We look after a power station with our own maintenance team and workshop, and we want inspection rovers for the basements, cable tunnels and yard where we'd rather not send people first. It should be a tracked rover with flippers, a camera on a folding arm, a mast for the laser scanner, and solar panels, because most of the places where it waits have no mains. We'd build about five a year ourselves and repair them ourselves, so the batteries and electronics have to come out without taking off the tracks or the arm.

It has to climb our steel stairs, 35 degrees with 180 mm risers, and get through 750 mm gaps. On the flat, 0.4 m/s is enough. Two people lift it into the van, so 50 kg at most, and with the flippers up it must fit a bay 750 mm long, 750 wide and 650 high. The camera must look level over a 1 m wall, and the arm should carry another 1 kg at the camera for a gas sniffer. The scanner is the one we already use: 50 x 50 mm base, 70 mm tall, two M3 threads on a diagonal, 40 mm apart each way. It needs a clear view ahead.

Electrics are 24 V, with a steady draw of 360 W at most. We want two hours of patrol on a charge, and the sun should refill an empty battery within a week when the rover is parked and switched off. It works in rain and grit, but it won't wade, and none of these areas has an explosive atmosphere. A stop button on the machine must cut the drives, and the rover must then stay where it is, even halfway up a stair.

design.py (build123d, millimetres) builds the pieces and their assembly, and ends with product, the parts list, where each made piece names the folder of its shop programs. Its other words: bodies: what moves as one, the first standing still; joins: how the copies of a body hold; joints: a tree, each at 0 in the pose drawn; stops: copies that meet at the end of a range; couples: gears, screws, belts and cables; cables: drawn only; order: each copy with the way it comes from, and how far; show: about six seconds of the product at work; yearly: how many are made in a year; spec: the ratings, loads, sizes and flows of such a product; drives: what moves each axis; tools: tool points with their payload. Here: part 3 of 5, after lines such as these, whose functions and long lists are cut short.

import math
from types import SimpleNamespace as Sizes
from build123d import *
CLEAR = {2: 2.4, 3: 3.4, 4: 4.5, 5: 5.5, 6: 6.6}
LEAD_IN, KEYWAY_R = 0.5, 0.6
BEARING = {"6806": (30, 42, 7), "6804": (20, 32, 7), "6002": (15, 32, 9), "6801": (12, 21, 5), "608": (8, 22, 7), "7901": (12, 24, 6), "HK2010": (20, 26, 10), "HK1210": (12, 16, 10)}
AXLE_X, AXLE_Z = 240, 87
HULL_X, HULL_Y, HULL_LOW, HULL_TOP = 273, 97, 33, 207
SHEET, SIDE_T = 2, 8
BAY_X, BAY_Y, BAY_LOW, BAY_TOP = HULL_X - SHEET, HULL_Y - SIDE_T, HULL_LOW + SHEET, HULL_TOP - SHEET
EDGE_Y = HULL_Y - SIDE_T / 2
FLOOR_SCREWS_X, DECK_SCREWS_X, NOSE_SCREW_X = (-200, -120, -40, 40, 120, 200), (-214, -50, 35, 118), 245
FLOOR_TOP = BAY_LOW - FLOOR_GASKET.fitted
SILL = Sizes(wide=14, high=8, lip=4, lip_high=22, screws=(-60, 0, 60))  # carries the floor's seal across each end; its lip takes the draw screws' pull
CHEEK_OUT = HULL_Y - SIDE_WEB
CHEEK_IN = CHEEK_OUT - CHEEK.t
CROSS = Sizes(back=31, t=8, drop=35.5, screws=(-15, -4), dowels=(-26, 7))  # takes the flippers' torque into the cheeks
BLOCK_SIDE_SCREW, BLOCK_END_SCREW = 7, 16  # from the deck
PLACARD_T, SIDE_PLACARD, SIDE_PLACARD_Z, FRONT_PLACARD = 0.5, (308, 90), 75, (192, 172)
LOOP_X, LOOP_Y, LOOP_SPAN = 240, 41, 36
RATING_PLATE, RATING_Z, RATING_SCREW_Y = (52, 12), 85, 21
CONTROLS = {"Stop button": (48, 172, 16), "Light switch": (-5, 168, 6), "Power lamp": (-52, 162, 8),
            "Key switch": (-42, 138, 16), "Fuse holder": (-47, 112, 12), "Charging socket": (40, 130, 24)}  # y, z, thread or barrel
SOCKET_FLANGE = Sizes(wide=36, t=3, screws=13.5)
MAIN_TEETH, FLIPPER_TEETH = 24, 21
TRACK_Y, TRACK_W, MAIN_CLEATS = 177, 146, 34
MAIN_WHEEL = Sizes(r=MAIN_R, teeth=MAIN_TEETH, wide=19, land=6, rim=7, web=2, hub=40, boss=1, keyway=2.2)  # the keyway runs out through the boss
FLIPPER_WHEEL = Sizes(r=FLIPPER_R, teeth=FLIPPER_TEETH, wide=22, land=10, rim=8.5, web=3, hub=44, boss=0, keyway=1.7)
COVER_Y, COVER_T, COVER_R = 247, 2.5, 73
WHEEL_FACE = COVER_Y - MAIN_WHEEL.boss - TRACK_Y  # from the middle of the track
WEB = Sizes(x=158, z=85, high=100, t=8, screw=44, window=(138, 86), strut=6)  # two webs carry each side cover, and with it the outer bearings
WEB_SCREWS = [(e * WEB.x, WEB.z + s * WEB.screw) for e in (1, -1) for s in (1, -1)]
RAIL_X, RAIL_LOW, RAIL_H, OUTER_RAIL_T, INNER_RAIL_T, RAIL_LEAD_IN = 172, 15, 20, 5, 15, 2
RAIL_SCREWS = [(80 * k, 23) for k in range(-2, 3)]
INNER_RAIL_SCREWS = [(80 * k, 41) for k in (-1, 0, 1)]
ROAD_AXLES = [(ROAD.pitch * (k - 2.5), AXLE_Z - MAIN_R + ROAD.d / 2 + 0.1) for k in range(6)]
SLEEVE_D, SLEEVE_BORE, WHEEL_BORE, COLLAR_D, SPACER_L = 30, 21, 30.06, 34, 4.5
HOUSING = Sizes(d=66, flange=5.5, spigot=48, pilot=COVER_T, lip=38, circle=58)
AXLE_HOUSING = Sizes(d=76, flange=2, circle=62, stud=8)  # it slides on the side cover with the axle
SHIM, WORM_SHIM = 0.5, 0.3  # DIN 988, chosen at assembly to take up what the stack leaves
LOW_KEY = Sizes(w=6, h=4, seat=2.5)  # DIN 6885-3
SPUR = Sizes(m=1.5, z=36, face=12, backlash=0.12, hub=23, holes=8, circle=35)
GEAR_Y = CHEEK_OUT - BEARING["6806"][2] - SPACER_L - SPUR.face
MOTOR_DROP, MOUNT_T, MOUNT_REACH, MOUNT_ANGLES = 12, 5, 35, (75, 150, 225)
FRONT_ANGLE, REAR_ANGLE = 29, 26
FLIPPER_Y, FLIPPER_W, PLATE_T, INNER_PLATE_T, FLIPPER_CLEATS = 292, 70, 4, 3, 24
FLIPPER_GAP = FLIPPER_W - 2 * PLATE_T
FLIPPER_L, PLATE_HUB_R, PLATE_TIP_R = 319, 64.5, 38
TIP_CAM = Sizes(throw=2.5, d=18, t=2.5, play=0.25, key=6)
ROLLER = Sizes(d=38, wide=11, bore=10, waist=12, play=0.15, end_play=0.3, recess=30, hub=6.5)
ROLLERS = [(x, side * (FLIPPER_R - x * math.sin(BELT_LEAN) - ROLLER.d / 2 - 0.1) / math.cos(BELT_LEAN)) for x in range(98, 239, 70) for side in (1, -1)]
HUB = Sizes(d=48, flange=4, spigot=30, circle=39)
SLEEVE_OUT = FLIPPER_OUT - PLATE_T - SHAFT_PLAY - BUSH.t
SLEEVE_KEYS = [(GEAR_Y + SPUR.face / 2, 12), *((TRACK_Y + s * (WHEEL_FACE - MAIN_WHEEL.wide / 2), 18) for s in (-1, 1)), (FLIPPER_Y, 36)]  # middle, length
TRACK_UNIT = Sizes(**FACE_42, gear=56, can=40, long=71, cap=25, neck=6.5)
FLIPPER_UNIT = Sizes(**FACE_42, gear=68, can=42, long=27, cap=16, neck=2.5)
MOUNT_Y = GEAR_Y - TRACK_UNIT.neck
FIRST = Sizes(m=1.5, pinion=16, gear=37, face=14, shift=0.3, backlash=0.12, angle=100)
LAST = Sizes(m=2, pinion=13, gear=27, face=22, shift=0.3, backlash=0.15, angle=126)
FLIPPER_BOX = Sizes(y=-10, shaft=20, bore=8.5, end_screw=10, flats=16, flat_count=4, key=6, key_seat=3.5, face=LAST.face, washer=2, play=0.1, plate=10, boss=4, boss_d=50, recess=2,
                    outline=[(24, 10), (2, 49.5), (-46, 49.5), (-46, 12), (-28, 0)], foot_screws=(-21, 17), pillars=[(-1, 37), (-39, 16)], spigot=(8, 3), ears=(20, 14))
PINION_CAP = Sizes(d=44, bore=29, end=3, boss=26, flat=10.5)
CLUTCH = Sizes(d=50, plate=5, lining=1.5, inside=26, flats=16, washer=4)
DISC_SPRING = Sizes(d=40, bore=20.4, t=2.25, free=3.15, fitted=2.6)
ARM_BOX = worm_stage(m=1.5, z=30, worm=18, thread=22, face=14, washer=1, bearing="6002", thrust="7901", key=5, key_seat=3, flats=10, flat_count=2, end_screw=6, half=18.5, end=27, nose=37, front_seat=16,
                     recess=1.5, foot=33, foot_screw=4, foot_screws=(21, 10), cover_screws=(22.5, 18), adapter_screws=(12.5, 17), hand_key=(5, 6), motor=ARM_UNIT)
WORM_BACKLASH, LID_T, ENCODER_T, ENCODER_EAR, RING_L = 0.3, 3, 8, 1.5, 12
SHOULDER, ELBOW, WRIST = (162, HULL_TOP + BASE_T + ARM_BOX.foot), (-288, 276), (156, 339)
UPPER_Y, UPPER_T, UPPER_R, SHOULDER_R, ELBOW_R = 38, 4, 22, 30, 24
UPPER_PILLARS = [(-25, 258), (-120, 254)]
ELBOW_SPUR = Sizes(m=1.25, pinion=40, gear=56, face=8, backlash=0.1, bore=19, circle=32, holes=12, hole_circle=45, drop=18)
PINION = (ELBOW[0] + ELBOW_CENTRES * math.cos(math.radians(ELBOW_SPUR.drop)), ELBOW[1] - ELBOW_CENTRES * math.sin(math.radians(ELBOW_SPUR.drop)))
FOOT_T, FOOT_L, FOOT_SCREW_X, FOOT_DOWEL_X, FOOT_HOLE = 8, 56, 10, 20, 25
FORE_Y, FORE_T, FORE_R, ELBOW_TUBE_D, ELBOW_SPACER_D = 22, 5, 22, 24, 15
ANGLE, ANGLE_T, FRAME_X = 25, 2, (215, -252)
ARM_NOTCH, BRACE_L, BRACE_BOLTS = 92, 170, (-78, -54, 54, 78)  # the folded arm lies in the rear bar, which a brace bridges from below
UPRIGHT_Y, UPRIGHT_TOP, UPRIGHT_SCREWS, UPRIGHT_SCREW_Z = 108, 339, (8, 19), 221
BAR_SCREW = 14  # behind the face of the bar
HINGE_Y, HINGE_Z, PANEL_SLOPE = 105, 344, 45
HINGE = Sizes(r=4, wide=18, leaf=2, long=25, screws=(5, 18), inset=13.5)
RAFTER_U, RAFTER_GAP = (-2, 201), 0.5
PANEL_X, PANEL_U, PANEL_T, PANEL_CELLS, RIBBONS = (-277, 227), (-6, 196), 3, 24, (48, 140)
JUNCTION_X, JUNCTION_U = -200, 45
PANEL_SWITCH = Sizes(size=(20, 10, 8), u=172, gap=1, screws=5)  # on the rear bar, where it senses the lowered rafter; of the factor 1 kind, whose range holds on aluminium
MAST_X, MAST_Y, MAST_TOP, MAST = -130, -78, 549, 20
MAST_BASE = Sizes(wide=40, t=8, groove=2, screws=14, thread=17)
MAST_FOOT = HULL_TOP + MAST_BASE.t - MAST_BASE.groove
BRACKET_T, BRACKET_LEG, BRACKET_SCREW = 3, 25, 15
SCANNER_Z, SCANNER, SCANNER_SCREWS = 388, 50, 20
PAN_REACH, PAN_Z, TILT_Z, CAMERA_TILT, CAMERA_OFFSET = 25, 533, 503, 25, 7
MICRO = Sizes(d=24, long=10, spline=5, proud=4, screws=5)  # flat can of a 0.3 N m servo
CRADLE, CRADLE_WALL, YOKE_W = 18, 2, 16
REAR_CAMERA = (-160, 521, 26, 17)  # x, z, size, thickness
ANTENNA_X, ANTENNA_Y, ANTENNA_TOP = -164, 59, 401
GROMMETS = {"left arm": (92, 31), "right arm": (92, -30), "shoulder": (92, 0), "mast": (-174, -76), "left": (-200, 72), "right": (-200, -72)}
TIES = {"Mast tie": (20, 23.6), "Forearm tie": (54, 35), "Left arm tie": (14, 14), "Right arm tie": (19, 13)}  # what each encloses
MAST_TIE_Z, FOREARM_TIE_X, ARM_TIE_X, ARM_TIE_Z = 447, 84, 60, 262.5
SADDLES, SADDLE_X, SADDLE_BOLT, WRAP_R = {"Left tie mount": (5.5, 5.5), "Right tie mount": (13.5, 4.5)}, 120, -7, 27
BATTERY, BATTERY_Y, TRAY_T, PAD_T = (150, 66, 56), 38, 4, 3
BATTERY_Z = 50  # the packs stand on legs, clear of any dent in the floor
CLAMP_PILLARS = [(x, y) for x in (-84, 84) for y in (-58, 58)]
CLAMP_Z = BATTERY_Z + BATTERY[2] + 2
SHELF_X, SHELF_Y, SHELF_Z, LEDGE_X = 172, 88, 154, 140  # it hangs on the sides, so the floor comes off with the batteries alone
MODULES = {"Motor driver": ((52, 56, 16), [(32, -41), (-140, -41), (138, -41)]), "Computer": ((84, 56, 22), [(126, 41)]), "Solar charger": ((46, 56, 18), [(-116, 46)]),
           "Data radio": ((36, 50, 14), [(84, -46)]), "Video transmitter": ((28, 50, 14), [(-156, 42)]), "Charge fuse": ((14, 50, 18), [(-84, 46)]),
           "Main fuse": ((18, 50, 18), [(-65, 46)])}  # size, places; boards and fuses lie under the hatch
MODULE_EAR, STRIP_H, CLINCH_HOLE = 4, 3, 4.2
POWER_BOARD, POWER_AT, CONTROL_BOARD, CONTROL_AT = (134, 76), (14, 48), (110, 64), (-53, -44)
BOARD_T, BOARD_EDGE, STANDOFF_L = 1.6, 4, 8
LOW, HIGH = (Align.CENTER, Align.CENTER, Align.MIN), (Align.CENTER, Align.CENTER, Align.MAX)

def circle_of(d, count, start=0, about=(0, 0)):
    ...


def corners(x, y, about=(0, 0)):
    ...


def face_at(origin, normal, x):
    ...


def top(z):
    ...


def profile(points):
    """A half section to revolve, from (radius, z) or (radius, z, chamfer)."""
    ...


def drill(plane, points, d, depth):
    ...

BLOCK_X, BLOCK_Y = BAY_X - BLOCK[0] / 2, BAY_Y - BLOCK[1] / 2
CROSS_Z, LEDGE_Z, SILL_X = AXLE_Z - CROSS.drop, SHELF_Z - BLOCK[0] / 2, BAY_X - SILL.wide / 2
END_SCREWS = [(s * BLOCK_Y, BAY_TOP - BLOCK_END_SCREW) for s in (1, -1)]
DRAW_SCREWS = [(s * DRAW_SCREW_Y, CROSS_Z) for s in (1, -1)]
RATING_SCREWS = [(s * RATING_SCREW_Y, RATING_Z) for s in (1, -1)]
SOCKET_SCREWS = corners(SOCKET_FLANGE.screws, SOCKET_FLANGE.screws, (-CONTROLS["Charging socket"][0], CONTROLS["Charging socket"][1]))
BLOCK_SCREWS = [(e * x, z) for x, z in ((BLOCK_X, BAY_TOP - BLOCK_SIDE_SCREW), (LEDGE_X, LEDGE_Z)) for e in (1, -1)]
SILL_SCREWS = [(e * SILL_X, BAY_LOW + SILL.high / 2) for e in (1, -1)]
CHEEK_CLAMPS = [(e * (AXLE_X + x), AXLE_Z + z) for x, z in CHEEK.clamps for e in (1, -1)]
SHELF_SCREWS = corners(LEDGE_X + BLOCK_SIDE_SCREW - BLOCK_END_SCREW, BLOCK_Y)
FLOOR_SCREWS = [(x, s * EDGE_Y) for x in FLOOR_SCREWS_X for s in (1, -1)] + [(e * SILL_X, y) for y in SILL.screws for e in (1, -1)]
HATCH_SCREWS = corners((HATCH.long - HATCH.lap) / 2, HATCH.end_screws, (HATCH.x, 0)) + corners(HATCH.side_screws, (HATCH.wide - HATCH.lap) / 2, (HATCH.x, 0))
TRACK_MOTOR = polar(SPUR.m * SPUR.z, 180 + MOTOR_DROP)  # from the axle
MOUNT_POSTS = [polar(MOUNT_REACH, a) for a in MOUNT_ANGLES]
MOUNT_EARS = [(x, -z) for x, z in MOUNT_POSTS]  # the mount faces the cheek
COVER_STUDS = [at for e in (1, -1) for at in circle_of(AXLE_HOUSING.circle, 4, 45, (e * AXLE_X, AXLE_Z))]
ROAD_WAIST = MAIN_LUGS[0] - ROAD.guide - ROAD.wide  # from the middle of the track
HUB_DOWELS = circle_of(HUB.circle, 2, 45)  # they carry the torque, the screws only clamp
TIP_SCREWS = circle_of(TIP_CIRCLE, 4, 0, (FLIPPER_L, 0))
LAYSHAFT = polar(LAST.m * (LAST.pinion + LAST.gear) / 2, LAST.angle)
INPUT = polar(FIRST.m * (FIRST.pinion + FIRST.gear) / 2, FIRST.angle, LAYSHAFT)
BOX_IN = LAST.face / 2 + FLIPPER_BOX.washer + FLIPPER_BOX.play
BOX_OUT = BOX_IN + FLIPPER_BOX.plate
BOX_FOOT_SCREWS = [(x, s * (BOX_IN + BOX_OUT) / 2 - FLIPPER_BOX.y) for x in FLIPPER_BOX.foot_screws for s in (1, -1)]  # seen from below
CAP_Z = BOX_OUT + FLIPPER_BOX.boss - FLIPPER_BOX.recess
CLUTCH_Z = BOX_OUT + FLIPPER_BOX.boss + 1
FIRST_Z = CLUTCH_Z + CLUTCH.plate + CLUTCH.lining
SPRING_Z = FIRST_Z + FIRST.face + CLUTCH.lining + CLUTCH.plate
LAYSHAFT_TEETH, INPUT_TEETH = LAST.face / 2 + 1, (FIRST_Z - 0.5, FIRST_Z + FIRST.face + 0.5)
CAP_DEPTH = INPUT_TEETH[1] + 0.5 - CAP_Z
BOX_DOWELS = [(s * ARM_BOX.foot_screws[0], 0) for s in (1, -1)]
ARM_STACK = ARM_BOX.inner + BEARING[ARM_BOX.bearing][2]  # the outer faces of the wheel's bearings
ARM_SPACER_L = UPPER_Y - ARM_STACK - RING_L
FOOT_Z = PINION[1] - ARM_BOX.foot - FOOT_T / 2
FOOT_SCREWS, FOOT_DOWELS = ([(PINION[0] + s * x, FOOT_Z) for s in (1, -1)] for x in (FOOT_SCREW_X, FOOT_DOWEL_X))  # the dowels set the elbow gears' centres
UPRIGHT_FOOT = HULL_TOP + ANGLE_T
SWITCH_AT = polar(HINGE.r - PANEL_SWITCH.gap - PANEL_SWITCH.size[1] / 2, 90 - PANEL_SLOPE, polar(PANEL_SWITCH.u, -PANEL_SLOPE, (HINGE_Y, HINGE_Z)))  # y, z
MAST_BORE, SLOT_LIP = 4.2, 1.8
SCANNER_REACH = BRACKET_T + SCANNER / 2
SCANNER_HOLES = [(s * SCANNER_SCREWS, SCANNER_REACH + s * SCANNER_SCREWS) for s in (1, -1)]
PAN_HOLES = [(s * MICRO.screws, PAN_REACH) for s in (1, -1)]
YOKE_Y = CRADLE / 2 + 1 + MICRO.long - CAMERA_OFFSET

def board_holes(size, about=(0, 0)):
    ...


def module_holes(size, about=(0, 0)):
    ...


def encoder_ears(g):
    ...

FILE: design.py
CONTROL_FACES = {"Stop button": [(10, 0), (10, 3), (6, 3), (6, 8), (12, 8), (12, 14, 2), (0, 15)], "Light switch": [(5, 0), (5, 2), (3, 2), (3, 5), (1.2, 5), (1.7, 15, 0.6), (0, 15)],
                 "Power lamp": [(6, 0), (6, 2), (4.5, 2), (4.5, 7, 2), (0, 7)], "Key switch": [(10, 0), (10, 4, 1), (7, 4), (7, 9, 1), (2, 9), (2, 7), (0, 7)],
                 "Fuse holder": [(8, 0), (8, 2), (6.5, 2), (6.5, 11, 1), (0, 11)], "Charging socket": [(12.5, 0), (12.5, 14, 1), (9.5, 14), (9.5, 5), (0, 5)]}
CONTROL_DEPTH = {**dict.fromkeys(CONTROLS, 24), "Charging socket": 14}  # behind the face of the plate


def make_control(name):
    r = CONTROLS[name][2] / 2
    with BuildPart() as p:
        revolve(profile([(0, -CONTROL_DEPTH[name]), (r - 1, -CONTROL_DEPTH[name]), (r - 1, -10), (r, -10), (r, 0)] + CONTROL_FACES[name]), Axis.Z)
        if name == "Charging socket":
            with BuildSketch():
                RectangleRounded(SOCKET_FLANGE.wide, SOCKET_FLANGE.wide, 4)
            extrude(amount=SOCKET_FLANGE.t)
            drill(top(SOCKET_FLANGE.t), corners(SOCKET_FLANGE.screws, SOCKET_FLANGE.screws), CLEAR[3], SOCKET_FLANGE.t)
    return p.part


def make_panel_switch():
    """z = 0 lies on the bar; it senses on either long edge."""
    with BuildPart() as p:
        Box(*PANEL_SWITCH.size, align=LOW)
        drill(top(PANEL_SWITCH.size[2]), circle_of(2 * PANEL_SWITCH.screws, 2), 3, PANEL_SWITCH.size[2])
    return p.part


def make_hinge_leaf():
    """The fixed half hangs down along -y, on an upright at x = 3."""
    h, face = HINGE, UPRIGHT_Y - HINGE_Y
    with BuildPart() as p:
        with Locations((face - h.leaf / 2, -h.long / 2, 0)):
            Box(h.leaf, h.long, h.wide)
        Cylinder(h.r - 1, h.wide)
        Cylinder(h.r + 0.2, h.wide / 3 + 0.1, mode=Mode.SUBTRACT)
        Cylinder(1.5, h.wide)
        drill(face_at((face, 0, 0), (1, 0, 0), (0, 0, 1)), [(s * h.screws[0], h.screws[1]) for s in (1, -1)], CLEAR[3], h.leaf)
    return p.part


def make_hinge_flap():
    """The moving half, drawn level; its finger then lies on the fixed leaf."""
    h, face = HINGE, UPRIGHT_Y - HINGE_Y - HINGE.leaf
    with BuildPart() as p:
        with BuildSketch():
            Circle(h.r)
            Rectangle(h.long, h.r, align=(Align.MIN, Align.MIN))
            with Locations((face, 0)):
                Rectangle(3, 2 * h.r, align=(Align.MAX, Align.MAX))
            with Locations((h.r, 0)):
                Rectangle(h.long, h.r - h.leaf, align=(Align.MIN, Align.MIN), mode=Mode.SUBTRACT)
            Circle(1.52, mode=Mode.SUBTRACT)
        extrude(amount=h.wide / 6, both=True)
        with Locations((h.r, h.r, 0)):
            Box(h.long - h.r, h.leaf, h.wide, align=(Align.MIN, Align.MAX, Align.CENTER))
        drill(face_at((0, h.r, 0), (0, 1, 0), (1, 0, 0)), [(h.screws[1], s * h.screws[0]) for s in (1, -1)], CLEAR[3], h.leaf)
    return p.part


PANEL_L, PANEL_W = PANEL_X[1] - PANEL_X[0], PANEL_U[1] - PANEL_U[0]
RIBBON_Y = [s * (RIBBONS[1] - RIBBONS[0]) / 2 for s in (1, -1)]


def make_solar_panel():
    """Two rows of cells under film, with a junction box under each end."""
    with BuildPart() as p:
        Box(PANEL_L, PANEL_W, PANEL_T, align=LOW)
        with BuildSketch(top(PANEL_T)):
            Rectangle(PANEL_L - 4, 2)
            with GridLocations(PANEL_L / PANEL_CELLS, 0, PANEL_CELLS - 1, 1):
                Rectangle(0.6, PANEL_W - 4)
        extrude(amount=-0.2, mode=Mode.SUBTRACT)
        with Locations(*[(s * (JUNCTION_X - sum(PANEL_X) / 2), JUNCTION_U - sum(PANEL_U) / 2, 0) for s in (1, -1)]):
            Box(30, 24, 10, align=HIGH)
    return p.part


def make_bus_ribbon():
    with BuildPart() as p:
        Box(PANEL_L - 4, 2.5, 0.3, align=LOW)
    return p.part


def make_battery():
    with BuildPart() as p:
        with BuildSketch():
            RectangleRounded(*BATTERY[:2], 4)
        extrude(amount=BATTERY[2])
    return p.part


def make_module(name):
    """A cased unit with two ears, and a terminal strip on its lid."""
    long, wide, high = size = MODULES[name][0]
    with BuildPart() as p:
        Box(long, wide, high, align=LOW)
        Box(12, wide + 4 * MODULE_EAR, SHEET, align=LOW)
        with Locations((0, 0, high)):
            Box(long - 6, 12, STRIP_H, align=LOW)
        drill(top(SHEET), module_holes(size), CLEAR[3], SHEET)
    return p.part


# ---------------------------------------------------------------- where each copy goes, in the order of assembly

X, Y, Z = Vector(1, 0, 0), Vector(0, 1, 0), Vector(0, 0, 1)
OVER = Rot(180, 0, 0)
PLACES, BODIES, JOINS, ORDER, JOINTS, COUPLES, DRIVES, STOPS = {}, {"frame": []}, [], [], [], [], [], []


def frame(origin, z, x):
    return Plane(origin, x_dir=x, z_dir=z).location


def up(z, x=0, y=0):
    return Pos(x, y, z)


def turned(degrees):
    return Rot(0, 0, degrees)


def point(place, *at):
    return [round(v, 3) for v in (place * Pos(*at)).position]


def way(place, direction=Z):
    return [round(v, 5) for v in (place * Pos(direction)).position - place.position]


def copy(piece, place, body="frame"):
    PLACES.setdefault(piece, []).append(place)
    BODIES.setdefault(body, []).append(f"{piece}-{len(PLACES[piece])}")
    return BODIES[body][-1]


def copies(piece, shape):
    return [place * shape for place in PLACES[piece]]


def put(steps, names, direction=None, travel=0, **how):
    steps.append({"put": names, **({"from": list(direction), "travel": travel} if travel else {}), **how})


def fit(steps, piece, place, body="frame", travel=0, direction=Z):
    """One copy, brought in along a direction of its own."""
    name = copy(piece, place, body)
    put(steps, [name], way(place, direction), travel)
    return name


def group(steps, name, inner, direction, travel):
    steps.append({"group": name, "steps": inner})
    put(steps, ["@" + name], direction, travel)


def screws(steps, kind, place, points=((0, 0),), body="frame"):
    # Every screw and nut in metal is set with medium thread locker, which is not listed as a join
    names = [copy(kind, place * Pos(x, y, 0), body) for x, y in points]
    put(steps, names, way(place), int(kind.rpartition("x")[2]) + 6)
    return names


def bolts(steps, kind, place, points, grip, body="frame"):
    """Screws with a nut under the work, which is grip thick."""
    screws(steps, kind, place, points, body)
    put(steps, [copy("Nut " + kind.split()[2].split("x")[0], place * Pos(x, y, -grip) * OVER, body) for x, y in points], way(place, -Z), 8)


def bearing(steps, size, place, seat, outer_body, inner_body, direction, travel):
    """The outer ring is pressed into its seat; the inner ring, whose name is returned, is a push fit unless it is joined."""
    outer, inner = copy(f"Bearing {size} outer ring", place, outer_body), copy(f"Bearing {size} inner ring", place, inner_body)
    put(steps, [outer, inner], way(place, direction), travel)
    JOINS.append([outer, seat, "press"])
    return inner


def tie(steps, piece, place, round_what, body="frame"):
    name = copy(piece, place, body)
    put(steps, [name], in_place="tied")
    JOINS.append([name, round_what, "tie"])


def dowels(steps, length, places, seat, body="frame"):
    """Pressed into the seat from the side that their z points to."""
    for place in places:
        JOINS.append([fit(steps, f"Dowel 4x{length}", place, body, length + 4), seat, "press"])


def hinge(name, on, at, axis, **more):
    JOINTS.append({"name": name, "type": "hinge", "on": on, "moves": name, "at": list(at), "axis": list(axis), **more})


def gearmotor(steps, word, place, spin, body, rotor):
    """Its face is at z = 0 of the place; returns the motor and the output shaft."""
    can = MOTOR_PLUGS[rotor] = place * turned(PLUG_ANGLE.get(rotor, 0))
    head, motor, shaft = copy(f"{word} gearhead", place, body), copy(f"{word} motor", can, body), copy(f"{word} motor shaft", place * turned(spin), rotor)
    put(steps, [head, motor, shaft], way(place, -Z), 40)
    return motor, shaft


MOTOR_PLUGS, ENCODER_PLUGS = {}, {}
PLUG_ANGLE = {"shoulder worm": 180, "elbow worm": 90, "front flipper pinion": 45 - FIRST.angle, "rear flipper pinion": 45 - FIRST.angle}


def encoder(steps, g, word, back, ring_z, shaft, fixed, turning, clear):
    """The head sits on z = 0 of back, and its ring is bonded to the shaft."""
    parts = [copy(f"{word} encoder", back, fixed), copy(f"{word} encoder ring", back * up(ring_z), turning)]
    put(steps, parts, way(back), clear)
    screws(steps, "Button screw M3x6", back * up(ENCODER_EAR), encoder_ears(g), fixed)
    JOINS.append([parts[1], shaft, "glue"])
    ENCODER_PLUGS[turning] = back


def keyed_shaft(steps, g, piece, axle, body):
    shaft = fit(steps, piece, axle, body)
    for angle in (0, 180):
        fit(steps, f"Key {g.key}x{g.key}x{g.face}", axle * turned(angle) * Pos(g.shaft / 2 - g.key_seat, 0, 0), body, 15, X)
    return shaft


def worm_gearbox(steps, motor_word, shaft_piece, box, angle, fixed, turning, rotor, clear):
    """Built round its shaft, which stands at that angle; clear is how far parts slide along the shaft."""
    g = ARM_BOX
    axle, wide = box * turned(angle), BEARING[g.bearing][2]
    line = box * Pos(0, g.a, 0) * Rot(0, 90, 0)
    tooth = (angle - 90 + 180 / g.z) % (360 / g.z) - 180 / g.z
    spin = 270 + tooth * g.z
    shaft = keyed_shaft(steps, g, shaft_piece, axle, turning)
    wheel = fit(steps, "Arm worm wheel", axle, turning, clear)
    for side in (axle, axle * OVER):
        fit(steps, f"Support washer {g.shaft}", side * up(g.face / 2), turning, clear)
    inner = []
    housing = fit(inner, "Arm gearbox", box, fixed)
    dowels(inner, 12, [box * frame((x, 6 - g.foot, 0), -Y, X) for x, _ in BOX_DOWELS], housing, fixed)
    bearing(inner, g.bearing, box * up(-g.inner - wide), housing, fixed, turning, Z, 50)
    thrust = [bearing(inner, g.thrust, line * up(g.front_seat), housing, fixed, rotor, -Z, 80)]
    group(steps, f"{rotor} housing", inner, way(box, -Z), clear)
    inner = []
    cover = fit(inner, "Arm gearbox cover", box * up(g.half) * OVER, fixed)
    bearing(inner, g.bearing, box * up(g.inner), cover, fixed, turning, -Z, 20)
    group(steps, f"{rotor} cover", inner, way(box), clear)
    screws(steps, "Countersunk screw M3x8", box * up(g.half + LID_T), corners(*g.cover_screws), fixed)
    screw = copy("Arm worm", line * turned(spin), rotor)
    put(steps, [screw], way(line, -Z), 75, lead=round(g.lead, 4), at=point(line, 0, 0, 0))
    thrust.append(bearing(steps, g.thrust, line * up(-g.rear_seat), housing, fixed, rotor, -Z, 20))
    inner, face = [], line * up(-g.nose - g.motor.adapter)
    fit(inner, "Arm motor adapter", face, fixed)
    motor, output = gearmotor(inner, motor_word, face, spin, fixed, rotor)
    screws(inner, "Button screw M3x10", face * up(3), circle_of(g.motor.circle, 4, 45), fixed)
    fit(inner, "Arm worm shim", line * up(-g.rear_seat - WORM_SHIM), fixed, 35)
    group(steps, f"{rotor} motor", inner, way(line, -Z), 40)
    screws(steps, "Cap screw M3x12", face * OVER, corners(*g.adapter_screws), fixed)
    encoder(steps, g, "Arm", box * OVER * up(g.half), ARM_STACK - g.half, shaft, fixed, turning, clear)
    JOINS.extend([r, screw, "press"] for r in thrust)
    hinge(rotor, fixed, point(line, 0, 0, 0), way(line))
    return Sizes(shaft=shaft, mesh=[screw, wheel], motor=[motor, output])


def end_screw(steps, place, body):
    fit(steps, "Large washer M6", place, body, 10)
    screws(steps, "Button screw M6x12", place * up(1.6), body=body)


def needles(steps, size, place, seat):
    JOINS.append([fit(steps, f"Needle bearing {size}", place, travel=20), seat, "press"])


def mesh_angle(stage, angle):
    """How a stage's pinion stands when its gear stands at that angle."""
    return stage.angle + 180 + (180 - (angle - stage.angle) * stage.gear) / stage.pinion


def slip_clutch(steps, lay, body):
    """Stacked on the layshaft's flats; the end screw sets the springs. Returns its gear."""
    def lined_plate(name, plate_z, lining_z, side):
        inner = []
        JOINS.append([fit(inner, "Clutch plate", lay * up(plate_z), body), fit(inner, "Clutch lining", lay * up(lining_z), body, 10, side), "glue"])
        group(steps, f"{body} {name} plate", inner, way(lay), 45)

    lined_plate("inner", CLUTCH_Z, FIRST_Z - CLUTCH.lining, Z)
    inner = []
    gear = fit(inner, "Clutch gear", lay * up(FIRST_Z), body)
    JOINS.append([fit(inner, "Clutch bush", lay * up(FIRST_Z + 1), body, 20), gear, "press"])
    group(steps, f"{body} gear", inner, way(lay), 40)
    lined_plate("outer", SPRING_Z - CLUTCH.plate, FIRST_Z + FIRST.face, -Z)
    last = lay * up(SPRING_Z + 2 * DISC_SPRING.fitted)
    fit(steps, "Disc spring", lay * up(SPRING_Z), body, 15)
    fit(steps, "Disc spring", last * OVER, body, 15, -Z)
    fit(steps, "Thick washer M10", last, body, 15)
    screws(steps, "Button screw M10x16", last * up(CLUTCH.washer), body=body)
    return gear


def flipper_gearbox(steps, end, box, angle):
    g, body, lay_body, rotor = FLIPPER_BOX, f"{end} flippers", f"{end} layshaft", f"{end} flipper pinion"
    lay_angle = mesh_angle(LAST, angle)
    spin = mesh_angle(FIRST, lay_angle)
    axle, lay, line = box * turned(angle), box * up(0, *LAYSHAFT) * turned(lay_angle), box * up(0, *INPUT)
    wall = fit(steps, "Flipper gearbox", box * up(BOX_IN))
    for place in (box * up(BOX_IN), lay * up(BOX_IN), line * up(CAP_Z - g.plate)):
        needles(steps, "HK2010", place, wall)
    inner = []
    layshaft = fit(inner, "Layshaft", lay, lay_body)
    fit(inner, "Thrust washer", lay * up(LAYSHAFT_TEETH), lay_body, 60)
    group(steps, lay_body, inner, way(box, -Z), 90)
    inner = []
    shaft = keyed_shaft(inner, g, "Flipper shaft", axle, body)
    gear = fit(inner, "Flipper gear", axle * up(-g.face / 2), body, 360)
    for side in (axle, axle * OVER):
        fit(inner, f"Support washer {g.shaft}", side * up(g.face / 2), body, 360)
    group(steps, f"{end} flipper shaft", inner, way(box, -Z), 360)
    fit(steps, "Thrust washer", lay * OVER * up(LAYSHAFT_TEETH), lay_body, 20)
    put(steps, [copy("Gearbox pillar", box * up(0, *at)) for at in g.pillars], way(box, -Z), 60)
    inner = []
    cover = fit(inner, "Flipper gearbox cover", box * up(-BOX_IN))
    for place in (box, lay):
        needles(inner, "HK2010", place * up(-BOX_OUT), cover)
    group(steps, f"{end} gearbox cover", inner, way(box, -Z), 360)
    screws(steps, "Cap screw M4x45", box * OVER * up(BOX_OUT), [(x, -y) for x, y in g.pillars])
    pinion = fit(steps, "Flipper pinion", line * turned(spin), rotor, 60)
    inner, cap = [], line * turned(FIRST.angle) * up(CAP_Z)
    needles(inner, "HK1210", cap * up(CAP_DEPTH), fit(inner, "Pinion cap", cap))
    group(steps, f"{end} pinion cap", inner, way(box), 50)
    motor, output = gearmotor(steps, "Flipper", line * turned(FIRST.angle - 45) * up(BOX_IN), spin - FIRST.angle + 45, "frame", rotor)
    *long, short = circle_of(FLIPPER_UNIT.circle, 4, -90)
    screws(steps, "Cap screw M4x45", cap * up(CAP_DEPTH + PINION_CAP.end), long)
    screws(steps, "Button screw M4x20", cap, [short])
    clutch = slip_clutch(steps, lay, lay_body)
    encoder(steps, g, "Flipper", box * OVER * up(BOX_OUT), LEAD_IN, shaft, "frame", body, 360)
    for name, place in ((body, box), (lay_body, lay), (rotor, line)):
        hinge(name, "frame", point(place, 0, 0, 0), way(box))
    COUPLES.extend([{"follows": lay_body, "drive": body, "ratio": -LAST.gear / LAST.pinion, "between": [layshaft, gear]},
                    {"follows": rotor, "drive": lay_body, "ratio": -FIRST.gear / FIRST.pinion, "between": [pinion, clutch]}])
    DRIVES.append({"joint": body, "by": [motor, output], "rated": 80, "peak": 110, "speed": 20, "brake": True})


ENDS, SIDES = {1: "front", -1: "rear"}, {1: "left", -1: "right"}
FLIPPER_ANGLE = {1: FRONT_ANGLE, -1: REAR_ANGLE}
HALF = {1: turned(0), -1: turned(180)}  # the two end bays are alike, turned about z


def sleeve_angle(e):
    """The keys stand where both tracks' lugs find their gaps."""
    main, small = 360 / MAIN_TEETH, 360 / FLIPPER_TEETH
    miss = lambda angle: (angle - FLIPPER_ANGLE[e] - 180 + small / 2) % small - small / 2
    best = min((k * main for k in range(MAIN_TEETH)), key=lambda angle: abs(miss(angle)))
    return best - miss(best) / 2


def corner(e, s, angle=0):
    """z runs outward from the middle of the hull along an axle; x points away from the hull, raised by the angle."""
    return frame((e * AXLE_X, 0, AXLE_Z), s * Y, Vector(e * math.cos(math.radians(angle)), 0, math.sin(math.radians(angle))))


def sleeve_key(steps, axle, body, number):
    middle, length = SLEEVE_KEYS[number]
    fit(steps, f"Key {LOW_KEY.w}x{LOW_KEY.h}x{length}", axle * Pos(SLEEVE_D / 2 - LOW_KEY.seat, 0, middle), body, 10, X)


def circlip(steps, place, body, sleeve):
    """It closes the stack at z = 0 of the place, over a shim."""
    fit(steps, "Sleeve shim", place, body, 15)
    JOINS.append([fit(steps, "Circlip", place * up(SHIM), body, 15), sleeve, "snap"])


WHEEL_BODY = {(e, s): f"{SIDES[s]} track" if e == s else f"{SIDES[s]} far wheel" for e in ENDS for s in SIDES}
SLEEVES, MAIN_WHEELS, MAIN_TRACKS = {}, {}, {}
BEARING_W = BEARING["6806"][2]


def track_drive(steps, s, cheek, gear):
    side, rotor = SIDES[s], f"{SIDES[s]} pinion"
    mount = HALF[s] * frame((AXLE_X + TRACK_MOTOR[0], MOUNT_Y, AXLE_Z + TRACK_MOTOR[1]), Y, X)
    spin = -(MOTOR_DROP + 180 / SPUR.z - (sleeve_angle(s) - 180 - MOTOR_DROP))
    bearing(steps, "6804", mount * up(CHEEK_IN - MOUNT_Y), cheek, "frame", rotor, -Z, 35)
    inner = []
    fit(inner, "Motor mount", mount)
    motor, output = gearmotor(inner, "Drive", mount * turned(180), spin + 180, "frame", rotor)
    screws(inner, "Countersunk screw M4x12", mount * up(MOUNT_T), circle_of(TRACK_UNIT.circle, 4, 45))
    pinion = fit(inner, "Track pinion", mount * turned(spin) * up(TRACK_UNIT.neck), rotor, 30)
    put(steps, [copy("Mount post", mount * up(MOUNT_T, *at)) for at in MOUNT_EARS], -s * Y, 25)
    group(steps, f"{side} track motor", inner, -s * Y, 40)
    put(steps, [copy("Washer M4", mount * OVER * up(0, *at)) for at in MOUNT_POSTS], -s * Y, 160)
    screws(steps, "Cap screw M4x30", mount * OVER * up(0.8), MOUNT_POSTS)
    hinge(rotor, "frame", point(mount, 0, 0, 0), Y)
    COUPLES.append({"follows": rotor, "drive": f"{side} track", "ratio": -1, "between": [pinion, gear]})
    DRIVES.append({"joint": f"{side} track", "by": [motor, output], "rated": 15, "peak": 22, "speed": 330, "brake": True})


def axle_end(e, s):
    """A cheek with its sleeve and, at one end of each axle, the track motor."""
    steps, axle, body = [], corner(e, s, sleeve_angle(e)), WHEEL_BODY[e, s]
    hinge(body, "frame", point(axle, 0, 0, TRACK_Y), Y)
    cheek = fit(steps, "Motor cheek" if e == s else "Plain cheek", corner(e, s) * up(CHEEK_IN))
    bearing(steps, "6806", axle * up(CHEEK_OUT - BEARING_W), cheek, "frame", body, Z, 15)
    sleeve = SLEEVES[e, s] = fit(steps, "Sleeve", axle * up(HULL_Y), body, 40)
    JOINS.append([fit(steps, "Shaft bush", axle * up(SLEEVE_OUT), body, 20), sleeve, "press"])
    fit(steps, "Sleeve spacer", axle * up(GEAR_Y + SPUR.face), body, 30, -Z)
    if e == s:
        sleeve_key(steps, axle, body, 0)
    gear = fit(steps, "Track gear" if e == s else "Sleeve collar", axle * up(GEAR_Y), body, 25, -Z)
    circlip(steps, axle * up(GEAR_Y) * OVER, body, sleeve)
    if e == s:
        track_drive(steps, s, cheek, gear)
    return steps


def outside_of(s):
    return HALF[s] * frame((0, HULL_Y, 0), Y, -X)

def side_wall(s):
    steps, wall = [], HALF[s] * frame((0, HULL_Y, 0), -Y, X)
    WALLS.append(fit(steps, f"{SIDES[s].capitalize()} side", wall))
    put(steps, [copy("Track web", frame((e * WEB.x, s * HULL_Y, WEB.z), s * X, s * Y)) for e in ENDS], s * Y, 20)
    screws(steps, "Button screw M4x16", wall * up(SIDE_T), WEB_SCREWS)
    blocks = [Pos(e * BLOCK_X, s * BLOCK_Y, BAY_TOP) * OVER for e in ENDS] + [frame((e * (LEDGE_X + BLOCK_SIDE_SCREW), s * BLOCK_Y, LEDGE_Z), -e * X, Z) for e in ENDS]
    put(steps, [copy("Corner block", at) for at in blocks], -s * Y, 20)
    screws(steps, "Button screw M4x16", outside_of(s), BLOCK_SCREWS)
    fit(steps, "Inner rail", outside_of(s), travel=160)
    screws(steps, "Cap screw M4x22", outside_of(s) * up(INNER_RAIL_T), INNER_RAIL_SCREWS)
    return steps


def sealed(plate, *others):
    """The hull's fixed seams are bedded in polyurethane sealant"""
    JOINS.extend([plate, other, "glue"] for other in (*WALLS, *others))


# Hull sides and axles
WALLS, SILLS = [], {}
ORDER += side_wall(1)
for e, end in ENDS.items():
    steps, foot = [], HALF[e] * up(CROSS_Z - CROSS.t / 2, AXLE_X)
    flipper_gearbox(steps, end, HALF[e] * frame((AXLE_X, FLIPPER_BOX.y, AXLE_Z), -Y, X), FLIPPER_ANGLE[e])
    member = fit(steps, "Cross member", foot, travel=20, direction=-Z)
    screws(steps, "Countersunk screw M5x16", foot * OVER, BOX_FOOT_SCREWS)
    dowels(steps, 16, [foot * frame((x, s * (CHEEK_OUT - 16.5), CROSS.t / 2), s * Y, X) for x in CROSS.dowels for s in SIDES], member)
    for s, side in SIDES.items():
        group(steps, f"{end} {side} cheek", axle_end(e, s), s * Y, 430)
        screws(steps, "Countersunk screw M4x16", frame((e * AXLE_X, s * CHEEK_OUT, CROSS_Z), s * Y, e * X), [(x, 0) for x in CROSS.screws])
    group(ORDER, f"{end} axle", steps, -Y, 270)
    SILLS[e] = fit(ORDER, "Sill", HALF[e] * up(BAY_LOW + SILL.high / 2, SILL_X), travel=30, direction=X)
group(ORDER, "right side", side_wall(-1), -Y, 270)
for s in SIDES:
    screws(ORDER, "Button screw M4x16", outside_of(s), SILL_SCREWS)
    put(ORDER, [copy("Washer M5", outside_of(s) * up(0, *at)) for at in CHEEK_CLAMPS], s * Y, 245)
    screws(ORDER, "Hexagon screw M5x10", outside_of(s) * up(1), CHEEK_CLAMPS)  # a spanner reaches them between hull and wheel
for sill in SILLS.values():
    sealed(sill)

# Main tracks and side covers
for s, side in SIDES.items():
    for e in ENDS:
        axle, body = corner(e, s, sleeve_angle(e)), WHEEL_BODY[e, s]
        sleeve_key(ORDER, axle, body, 1)
        MAIN_WHEELS[e, s] = fit(ORDER, "Main wheel", axle * up(TRACK_Y - WHEEL_FACE), body, 235)
        fit(ORDER, "Wheel spacer", axle * up(TRACK_Y - WHEEL_FACE + MAIN_WHEEL.wide), body, 215)
        sleeve_key(ORDER, axle, body, 2)
    loop = []  # the road rollers are laid into the slack belt, and slide on with it
    MAIN_TRACKS[s] = fit(loop, "Main track", frame((-AXLE_X, s * TRACK_Y, AXLE_Z), s * Y, X))
    for k, (x, z) in enumerate(ROAD_AXLES):
        steps, middle = [], frame((x, s * TRACK_Y, z), Y, X)
        fit(steps, "Road axle", middle)
        for half in (middle, middle * OVER):  # they turn freely on their axles; they are counted with the hull
            fit(steps, "Road roller", half * up(ROAD_WAIST), travel=55)
        loop.append({"group": f"{side} road axle {k + 1}", "steps": steps})
        put(loop, [f"@{side} road axle {k + 1}"], path=[[0, 0, 30], [0, s * 160, 0]])
    group(ORDER, f"{side} belt", loop, s * Y, 240)
    outer = {e: fit(ORDER, "Main wheel", corner(e, s, sleeve_angle(e)) * up(TRACK_Y + WHEEL_FACE) * OVER, WHEEL_BODY[e, s], 115, -Z) for e in ENDS}
    for row in ([MAIN_WHEELS[-s, s], MAIN_WHEELS[s, s]], [outer[-s], outer[s]]):  # the inner wheels, and the outer ones
        COUPLES.append({"follows": f"{side} far wheel", "drive": f"{side} track", "between": row, "belt": MAIN_TRACKS[s]})
    steps, sheet = [], HALF[s] * frame((0, COVER_Y, 0), Y, -X)
    cover = fit(steps, "Side cover", sheet)
    studs = [copy("Clinch stud", sheet * up(0, *at)) for at in COVER_STUDS]
    put(steps, studs, -s * Y, 15)
    JOINS += [[stud, cover, "press"] for stud in studs]
    for e in ENDS:
        seat = corner(e, s) * up(COVER_Y)
        bearing(steps, "6806", seat, fit(steps, "Axle housing", seat * up(COVER_T), travel=15), "frame", WHEEL_BODY[e, s], -Z, 15)
    put(steps, [copy("Nut M4", sheet * up(COVER_T + AXLE_HOUSING.flange, *at)) for at in COVER_STUDS], s * Y, 10)
    fit(steps, "Outer rail", sheet * up(-OUTER_RAIL_T), travel=15, direction=-Z)
    bolts(steps, "Button screw M4x12", sheet * up(COVER_T), RAIL_SCREWS, COVER_T + OUTER_RAIL_T)
    group(ORDER, f"{side} cover", steps, s * Y, 105)
    screws(ORDER, "Button screw M4x10", sheet * up(COVER_T), WEB_SCREWS)
    JOINS.append([fit(ORDER, "Side placard", sheet * up(COVER_T, 0, SIDE_PLACARD_Z), travel=20), cover, "glue"])


def tip_bearing(steps, face, thickness, body, idler):
    """Cam and flange on a flipper plate; z of the face points at the rollers."""
    tip = face * Pos(FLIPPER_L, 0, 0)
    fit(steps, "Tip cam", tip, body, 15)
    flange = fit(steps, "Tip flange", tip, body, 15)
    screws(steps, "Button screw M4x10", face * OVER * up(thickness), TIP_SCREWS, body)
    return bearing(steps, "608", tip * up(TIP_CAM.t), flange, body, idler, Z, 15)


# Flippers. Front and rear sweep the same planes, so the controller lets only one pair at a time lean more than 25 degrees past the vertical toward the other
for (e, s), wheel_body in WHEEL_BODY.items():
    name, body = f"{ENDS[e]} {SIDES[s]}", f"{ENDS[e]} flippers"
    arm, axle, idler = corner(e, s, FLIPPER_ANGLE[e]), corner(e, s, sleeve_angle(e)), f"{name} idler"
    inside, outside, middle = arm * up(FLIPPER_Y - FLIPPER_GAP / 2), arm * up(FLIPPER_Y + FLIPPER_GAP / 2), arm * up(FLIPPER_Y)
    fit(ORDER, "Sleeve spacer", axle * up(COVER_Y + BEARING_W), wheel_body, 85)
    steps = []
    fit(steps, "Inner flipper plate", inside * OVER, body)
    back = inside * OVER * up(INNER_PLATE_T)
    housing = fit(steps, "Bearing housing", inside, body, 15)
    screws(steps, "Countersunk screw M3x8", back, circle_of(HOUSING.circle, 4, 45), body)
    bearing(steps, "6806", inside * up(-HOUSING.pilot), housing, body, wheel_body, -Z, 15)
    rings = [tip_bearing(steps, inside, INNER_PLATE_T, body, idler)]
    # The rollers turn freely on their pins; they are counted with the flipper
    put(steps, [copy("Roller", inside * up(ROLLER.end_play / 2, x, y), body) for x, y in ROLLERS], s * Y, 20)
    put(steps, [copy("Roller pin", middle * Pos(x, y, 0), body) for x, y in ROLLERS], s * Y, 20)
    screws(steps, "Button screw M4x10", back, ROLLERS, body)
    group(ORDER, f"{name} inner plate", steps, s * Y, 85)
    fit(ORDER, "Sleeve spacer", axle * up(FLIPPER_Y - FLIPPER_WHEEL.wide - SPACER_L), wheel_body, 75)
    sleeve_key(ORDER, axle, wheel_body, 3)
    halves = [fit(ORDER, "Flipper wheel", axle * up(FLIPPER_Y - FLIPPER_WHEEL.wide), wheel_body, 70)]
    steps = []
    spool, pin = fit(steps, "Idler", middle * Pos(FLIPPER_L, 0, 0), idler), fit(steps, "Idler axle", middle * Pos(FLIPPER_L, 0, 0), idler, 60)
    loop = []  # the idler is laid into the belt, and both slide on together
    belt = fit(loop, "Flipper track", middle, body)
    loop.append({"group": idler, "steps": steps})
    put(loop, ["@" + idler], path=[[round(230 * v, 2) for v in way(arm, -X)], [0, s * 70, 0]])
    group(ORDER, f"{name} belt", loop, s * Y, 75)
    halves.append(fit(ORDER, "Flipper wheel", axle * up(FLIPPER_Y + FLIPPER_WHEEL.wide) * OVER, wheel_body, 50, -Z))
    circlip(ORDER, axle * up(FLIPPER_Y + FLIPPER_WHEEL.wide), wheel_body, SLEEVES[e, s])
    put(ORDER, [copy("Roller", outside * OVER * up(ROLLER.end_play / 2, x, y), body) for x, y in ROLLERS], s * Y, 25)
    steps = []
    plate = fit(steps, "Outer flipper plate", outside, body)
    dowels(steps, 8, [outside * Pos(x, y, 0) for x, y in HUB_DOWELS], plate, body)
    fit(steps, "Flipper hub", outside * up(PLATE_T), body, 15)
    screws(steps, "Button screw M4x8", outside * up(PLATE_T + HUB.flange), circle_of(HUB.circle, 4), body)
    rings.append(tip_bearing(steps, outside * OVER, PLATE_T, body, idler))
    group(ORDER, f"{name} outer plate", steps, s * Y, 25)
    screws(ORDER, "Button screw M4x12", outside * up(PLATE_T), ROLLERS, body)
    fit(ORDER, "Washer M10", outside * up(PLATE_T + HUB.flange), body, 10)
    screws(ORDER, "Button screw M10x16", outside * up(PLATE_T + HUB.flange + 2), body=body)
    JOINS += [[pin, other, "press"] for other in (spool, *rings)]
    hinge(idler, body, point(middle, FLIPPER_L, 0, 0), Y)
    COUPLES += [{"follows": idler, "drive": wheel_body, "between": [spool, wheel], "belt": belt} for wheel in halves]

# Electronics shelf
steps, SHELF_TOP, BOARD_Z = [], SHELF_Z + SHEET, SHELF_Z + STANDOFF_L
shelf = fit(steps, "Shelf", up(SHELF_Z))
for piece, size, at in (("Power board", POWER_BOARD, POWER_AT), ("Control board", CONTROL_BOARD, CONTROL_AT)):
    posts = [copy("Standoff", up(SHELF_Z, x, y)) for x, y in board_holes(size, at)]
    put(steps, posts, -Z, 15)
    JOINS += [[post, shelf, "press"] for post in posts]
    fit(steps, piece, up(BOARD_Z, *at), travel=30)
    screws(steps, "Button screw M3x6", up(BOARD_Z + BOARD_T), board_holes(size, at))
for piece, (size, places) in MODULES.items():
    ears = [hole for at in places for hole in module_holes(size, at)]
    nuts = [copy("Clinch nut", up(SHELF_Z, x, y) * OVER) for x, y in ears]
    put(steps, nuts, -Z, 10)
    JOINS += [[nut, shelf, "press"] for nut in nuts]
    put(steps, [copy(piece, up(SHELF_TOP, *at)) for at in places], Z, 30)
    screws(steps, "Button screw M3x6", up(SHELF_TOP + SHEET), ears)
group(ORDER, "shelf", steps, Z, 60)
screws(ORDER, "Button screw M4x10", up(SHELF_TOP), SHELF_SCREWS)

# End plates; their lower screws draw the axles out
nose, tail = (HALF[e] * frame((BAY_X, 0, 0), X, Y) for e in ENDS)
END_PLATES = {1: fit(ORDER, "Front plate", nose, travel=70)}
steps = []
END_PLATES[-1] = fit(steps, "Switch plate", tail)
for piece, (y, z, thread) in CONTROLS.items():
    fit(steps, piece, tail * up(SHEET, -y, z), travel=30)
    if piece != "Charging socket":
        fit(steps, f"Panel nut M{thread}", tail * Pos(-y, z, 0) * OVER, travel=30)
bolts(steps, "Button screw M3x8", tail * up(SHEET + SOCKET_FLANGE.t), SOCKET_SCREWS, SHEET + SOCKET_FLANGE.t)
JOINS.append([fit(steps, "Rating plate", tail * up(SHEET, 0, RATING_Z), travel=20), END_PLATES[-1], "glue"])
screws(steps, "Button screw M3x4", tail * up(2 * SHEET), RATING_SCREWS)
group(ORDER, "switch plate", steps, -X, 90)
for e, face in ((1, nose), (-1, tail)):
    screws(ORDER, "Button screw M4x10", face * up(SHEET), END_SCREWS)
    screws(ORDER, "Button screw M4x16", face * up(SHEET), DRAW_SCREWS)
    sealed(END_PLATES[e], SILLS[e])
JOINS.append([fit(ORDER, "Front placard", nose * up(SHEET), travel=70), END_PLATES[1], "glue"])

# Floor, with the batteries
floor = []
JOINS.append([fit(floor, "Floor", up(FLOOR_TOP - SHEET)), fit(floor, "Floor gasket", up(FLOOR_TOP), travel=10), "glue"])
put(floor, [copy("Tray leg", up(FLOOR_TOP, x, y)) for x, y in CLAMP_PILLARS], Z, 20)
fit(floor, "Battery plate", up(BATTERY_Z - SHEET), travel=20)
fit(floor, "Battery tray", up(BATTERY_Z), travel=20)
put(floor, [copy("Clamp pillar", up(BATTERY_Z + TRAY_T, x, y)) for x, y in CLAMP_PILLARS], Z, 20)
screws(floor, "Button screw M4x30", up(FLOOR_TOP - SHEET) * OVER, CLAMP_PILLARS)
put(floor, [copy("Battery", up(BATTERY_Z, 0, s * BATTERY_Y)) for s in SIDES], Z, 70)
steps = []
clamp = fit(steps, "Battery clamp", up(CLAMP_Z))
for s in SIDES:
    JOINS.append([fit(steps, "Battery pad", up(CLAMP_Z - PAD_T, 0, s * (CLAMP_PILLARS[-1][1] - 4)), travel=10, direction=-Z), clamp, "glue"])
group(floor, "battery clamp", steps, Z, 20)
screws(floor, "Button screw M4x10", up(CLAMP_Z + SHEET), CLAMP_PILLARS)
group(ORDER, "floor", floor, -Z, 120)
screws(ORDER, "Button screw M4x8", up(FLOOR_TOP - SHEET) * OVER, FLOOR_SCREWS)

# Mast
mast = []
post = fit(mast, "Mast", Pos(MAST_X, MAST_Y, MAST_FOOT))
fit(mast, "Mast base", Pos(MAST_X, 0, HULL_TOP), travel=20, direction=-Z)
screws(mast, "Countersunk screw M5x20", Pos(MAST_X, MAST_Y, HULL_TOP) * OVER)


def on_mast(z):
    """A bracket on the front face, with its corner at z and its leg down; and its screw."""
    x = MAST_X + MAST / 2
    return frame((x, MAST_Y, z), -Z, Y), frame((x, MAST_Y, z - BRACKET_SCREW), X, Y)


def slot_nut(place):
    fit(mast, "Slot nut", place * up(-SLOT_LIP), travel=MAST_TOP - place.position.Z + 10, direction=Y)


seat, screw = on_mast(SCANNER_Z)
slot_nut(screw)
steps, SCANNER_AT = [], Pos(MAST_X + MAST / 2 + SCANNER_REACH, MAST_Y, SCANNER_Z)
fit(steps, "Scanner shelf", seat)
put(steps, [copy(piece, SCANNER_AT) for piece in ("Scanner", "Scanner window", "Scanner cap")], Z, 20)
screws(steps, "Button screw M3x8", seat * up(BRACKET_T), SCANNER_HOLES)
group(mast, "scanner", steps, X, 30)
screws(mast, "Button screw M4x8", screw * up(BRACKET_T))
seat, screw = on_mast(PAN_Z + BRACKET_T)
slot_nut(screw)
fit(mast, "Pan bracket", seat, travel=20, direction=Y)
screws(mast, "Button screw M4x8", screw * up(BRACKET_T))
steps, GIMBAL = [], Pos(MAST_X + MAST / 2 + PAN_REACH, MAST_Y, TILT_Z)
pan_at, tilt_at = GIMBAL * frame((0, 0, PAN_Z - TILT_Z), -Z, Y), GIMBAL * frame((0, -YOKE_Y, 0), Y, X)
CRADLE_AT = GIMBAL * Pos(0, CAMERA_OFFSET, 0) * Rot(0, CAMERA_TILT, 0)
yoke = fit(steps, "Camera yoke", GIMBAL, "camera pan")
tilt = [copy("Micro actuator", tilt_at, "camera pan"), copy("Micro actuator spline", tilt_at, "camera tilt")]
put(steps, tilt, Y, 35)
screws(steps, "Cap screw M2x6", tilt_at * OVER * up(MICRO.proud - 1), [(s * MICRO.screws, 0) for s in SIDES], "camera pan")
cradle = fit(steps, "Camera cradle", CRADLE_AT, "camera tilt", 25, Y)
camera = fit(steps, "Mast camera", CRADLE_AT * frame((CRADLE_WALL - CRADLE / 2, 0.5, 0), X, Y), "camera tilt", 25)
pan = [copy("Micro actuator", pan_at), copy("Micro actuator spline", pan_at, "camera pan")]
put(steps, pan, Z, 15)
group(mast, "mast camera", steps, X, 40)
screws(mast, "Cap screw M2x6", seat * OVER, [(x, -y) for x, y in PAN_HOLES])
JOINS += [[pan[1], yoke, "glue"], [tilt[1], cradle, "glue"], [camera, cradle, "glue"]]
hinge("camera pan", "frame", GIMBAL.position, Z, range=[-90, 90])
hinge("camera tilt", "camera pan", GIMBAL.position, -Y, range=[CAMERA_TILT - 45, CAMERA_TILT + 45])
DRIVES += [{"joint": joint, "by": by, "rated": 0.1, "peak": 0.3, "speed": 60, "brake": False} for joint, by in (("camera pan", pan), ("camera tilt", tilt))]
steps, strap = [], frame((MAST_X, MAST_Y + MAST / 2, REAR_CAMERA[1]), Y, -X)
REAR_CAMERA_AT = strap * up(COVER_T, MAST_X - REAR_CAMERA[0]) * turned(-CAMERA_TILT)
slot_nut(strap)
fit(steps, "Camera strap", strap)
fit(steps, "Rear camera", REAR_CAMERA_AT, travel=15)
screws(steps, "Button screw M4x8", strap * OVER, [(MAST_X - REAR_CAMERA[0], 0)])
group(mast, "rear camera", steps, Y, 30)
screws(mast, "Button screw M4x8", strap * up(COVER_T))
tie(mast, "Mast tie", Pos(MAST_X, MAST_Y + (TIES["Mast tie"][1] - MAST) / 2, MAST_TIE_Z), post)

# Decks; the rear one goes on with the rear panel frame
steps, lid = [], up(HULL_TOP)
front_deck = fit(steps, "Front deck", up(BAY_TOP))
put(steps, [copy("Deck loop", up(HULL_TOP, LOOP_X, s * LOOP_Y)) for s in SIDES], Z, 15)
bolts(steps, "Button screw M3x8", lid * up(SHEET), corners(LOOP_SPAN / 2, LOOP_Y, (LOOP_X, 0)), 2 * SHEET)
group(ORDER, "front deck", steps, Z, 30)
screws(ORDER, "Button screw M4x10", lid, [(NOSE_SCREW_X, s * EDGE_Y) for s in SIDES])
deck = []
rear_deck = fit(deck, "Rear deck", up(BAY_TOP))
posts = [copy("Hatch standoff", up(BAY_TOP, x, y)) for x, y in HATCH_SCREWS]
put(deck, posts, -Z, 10)
JOINS += [[post, rear_deck, "press"] for post in posts] + [[fit(deck, "Hatch gasket", lid, travel=10), rear_deck, "glue"]]
for x, y in GROMMETS.values():
    JOINS.append([fit(deck, "Grommet", up(BAY_TOP, x, y), travel=15), rear_deck, "snap"])
for side in SIDES.values():
    saddle = up(HULL_TOP, SADDLE_X, GROMMETS[f"{side} arm"][1])
    fit(deck, f"{side.capitalize()} tie mount", saddle, travel=15)
    bolts(deck, "Button screw M3x8", saddle * up(SHEET), [(SADDLE_BOLT, 0)], 2 * SHEET)
put(deck, [copy("Antenna", up(HULL_TOP, ANTENNA_X, s * ANTENNA_Y)) for s in SIDES], Z, 30)
put(deck, [copy("Panel nut M6", up(BAY_TOP, ANTENNA_X, s * ANTENNA_Y) * OVER) for s in SIDES], -Z, 15)
sealed(front_deck, END_PLATES[1], rear_deck)
sealed(rear_deck, END_PLATES[-1])

# Panel frames
RAFTERS, HINGES, BARS, SWITCHES = {}, {}, {}, {}
for (e, end), x in zip(ENDS.items(), FRAME_X):
    steps, bar = [], frame((x, 0, HULL_TOP), Z, e * Y)
    BARS[e] = fit(steps, f"{end.capitalize()} bar", bar)
    for s, side in SIDES.items():
        body, inner = f"{side} panel", []
        pivot = frame((x - e * HINGE.inset, s * HINGE_Y, HINGE_Z), s * X, s * Y)
        slope = pivot * turned(-PANEL_SLOPE)
        down, normal = Vector(way(slope, X)), Vector(way(slope, Y))
        heel = Vector(x + e * (ANGLE_T + RAFTER_GAP), s * HINGE_Y, HINGE_Z) + normal * (HINGE.r + ANGLE_T)
        RAFTERS[e, s] = fit(inner, "Rafter a" if e * s < 0 else "Rafter b", frame(heel, -normal, down * (-e * s)), body)
        HINGES[e, s] = [copy("Hinge leaf", pivot), copy("Hinge flap", slope, body)]
        put(inner, HINGES[e, s], -normal, 35)
        bolts(inner, "Countersunk screw M3x8", slope * frame((0, HINGE.r + ANGLE_T, 0), Y, X), [(HINGE.screws[1], k * HINGE.screws[0]) for k in SIDES], ANGLE_T + HINGE.leaf, body)
        fit(steps, "Upright a" if e * s > 0 else "Upright b", frame((x - e * ANGLE_T, s * UPRIGHT_Y, UPRIGHT_FOOT), -e * X, e * s * Z), travel=35)
        bolts(steps, "Button screw M4x10", frame((x, 0, UPRIGHT_SCREW_Z), e * X, Y), [(s * (UPRIGHT_Y + y), 0) for y in UPRIGHT_SCREWS], 2 * ANGLE_T)
        if e < 0:
            seat = SWITCHES[s] = frame((x + ANGLE_T, s * SWITCH_AT[0], SWITCH_AT[1]), X, down)
            fit(steps, "Panel switch", seat, travel=35)
            screws(steps, "Countersunk screw M3x8", seat * OVER * up(ANGLE_T), circle_of(2 * PANEL_SWITCH.screws, 2))
        group(steps, f"{end} {side} rafter", inner, Z, 50)
        leaf = pivot * frame((UPRIGHT_Y - HINGE_Y - HINGE.leaf, -HINGE.screws[1], 0), -X, Z)
        bolts(steps, "Button screw M3x8", leaf, [(k * HINGE.screws[0], 0) for k in SIDES], ANGLE_T + HINGE.leaf)
    if e < 0:
        group(deck, "rear bar", steps, Z, 40)
        fit(deck, "Bar brace", frame((x, 0, BAY_TOP), -Z, Y), travel=20)
        bolts(deck, "Button screw M4x10", bar * up(ANGLE_T), [(y, BAR_SCREW) for y in BRACE_BOLTS], 2 * ANGLE_T + SHEET)
    group(ORDER, f"{end} frame", deck if e < 0 else steps, Z, 40)
    screws(ORDER, "Button screw M4x12", bar * up(ANGLE_T), [(s * EDGE_Y, BAR_SCREW) for s in SIDES])
screws(ORDER, "Button screw M4x10", lid, [(x, s * EDGE_Y) for x in DECK_SCREWS_X for s in SIDES])
group(ORDER, "mast", mast, Z, 30)
screws(ORDER, "Button screw M4x16", lid * up(MAST_BASE.t), corners(MAST_BASE.screws, EDGE_Y, (MAST_X, 0)))


def arm_plane(at, y, out=-1):
    """z points along out * y, x forward."""
    return frame((at[0], y, at[1]), out * Y, X)


# Arm: shoulder
arm, box = [], arm_plane(SHOULDER, 0)
# Folded, the head lies over the shoulder: the controller opens the elbow before it lifts the arm or tilts the head
hinge("shoulder", "frame", box.position, Y, range=[0, 150], after={"elbow": 120})
stage = worm_gearbox(arm, "Shoulder", "Shoulder shaft", box, 0, "frame", "shoulder", "shoulder worm", 75)
COUPLES.append({"follows": "shoulder worm", "drive": "shoulder", "ratio": -ARM_BOX.z, "between": stage.mesh})
DRIVES.append({"joint": "shoulder", "by": stage.motor, "rated": 28, "peak": 40, "speed": 14, "brake": False})
fit(arm, "Arm base", Pos(SHOULDER[0], 0, HULL_TOP), travel=20, direction=-Z)
screws(arm, "Countersunk screw M4x12", Pos(SHOULDER[0], 0, HULL_TOP) * OVER, corners(*ARM_BOX.foot_screws))
fit(arm, "Shoulder spacer", box * up(ARM_STACK), "shoulder", 40)
fit(arm, "Shaft spacer", box * OVER * up(ARM_STACK + RING_L), "shoulder", 40)


def upper_arm_plate(s):
    steps, face = [], arm_plane(SHOULDER, s * (UPPER_Y + UPPER_T), s)
    plate = fit(steps, "Upper arm plate", arm_plane(SHOULDER, s * UPPER_Y + (s > 0) * UPPER_T), "shoulder")
    fit(steps, "Shoulder hub", face, "shoulder", 15)
    screws(steps, "Button screw M4x8", face * up(HUB.flange), circle_of(HUB.circle, 4), "shoulder")
    group(arm, f"{SIDES[s]} upper arm plate", steps, s * Y, 70)
    end_screw(arm, face * up(HUB.flange), "shoulder")
    piece = f"{SIDES[s].capitalize()} arm tie"
    wide, high = TIES[piece]
    tie(arm, piece, frame((ARM_TIE_X, s * (UPPER_Y + UPPER_T - wide / 2), ARM_TIE_Z + high / 2), X, Y), plate, "shoulder")


def upper_arm_screws(s):
    screws(arm, "Button screw M4x12", arm_plane((0, 0), s * (UPPER_Y + UPPER_T), s), [(x, -s * z) for x, z in UPPER_PILLARS + FOOT_SCREWS], "shoulder")


# Arm: elbow drive
upper_arm_plate(1)
steps, box, spur = [], frame((PINION[0], 0, PINION[1]), Y, -X), ELBOW_SPUR
spin = spur.drop + 180 / spur.pinion - spur.drop * -spur.gear / spur.pinion
hinge("elbow", "shoulder", (ELBOW[0], 0, ELBOW[1]), -Y, range=[0, 170])
hinge("elbow pinion", "shoulder", box.position, Y)
stage = worm_gearbox(steps, "Elbow", "Pinion shaft", box, spin, "shoulder", "elbow pinion", "elbow worm", 65)
fit(steps, "Shaft spacer", box * up(ARM_STACK), "elbow pinion", 30)
pinion = fit(steps, "Elbow pinion", box * turned(spin) * up(ARM_STACK + ARM_SPACER_L), "elbow pinion", 20)
end_screw(steps, box * up(FORE_Y + FORE_T + spur.face), "elbow pinion")
end_screw(steps, box * OVER * up(ARM_STACK + RING_L), "elbow pinion")
foot = Pos(PINION[0], 0, FOOT_Z - FOOT_T / 2)
plate = fit(steps, "Gearbox foot", foot, "shoulder", 20, -Z)
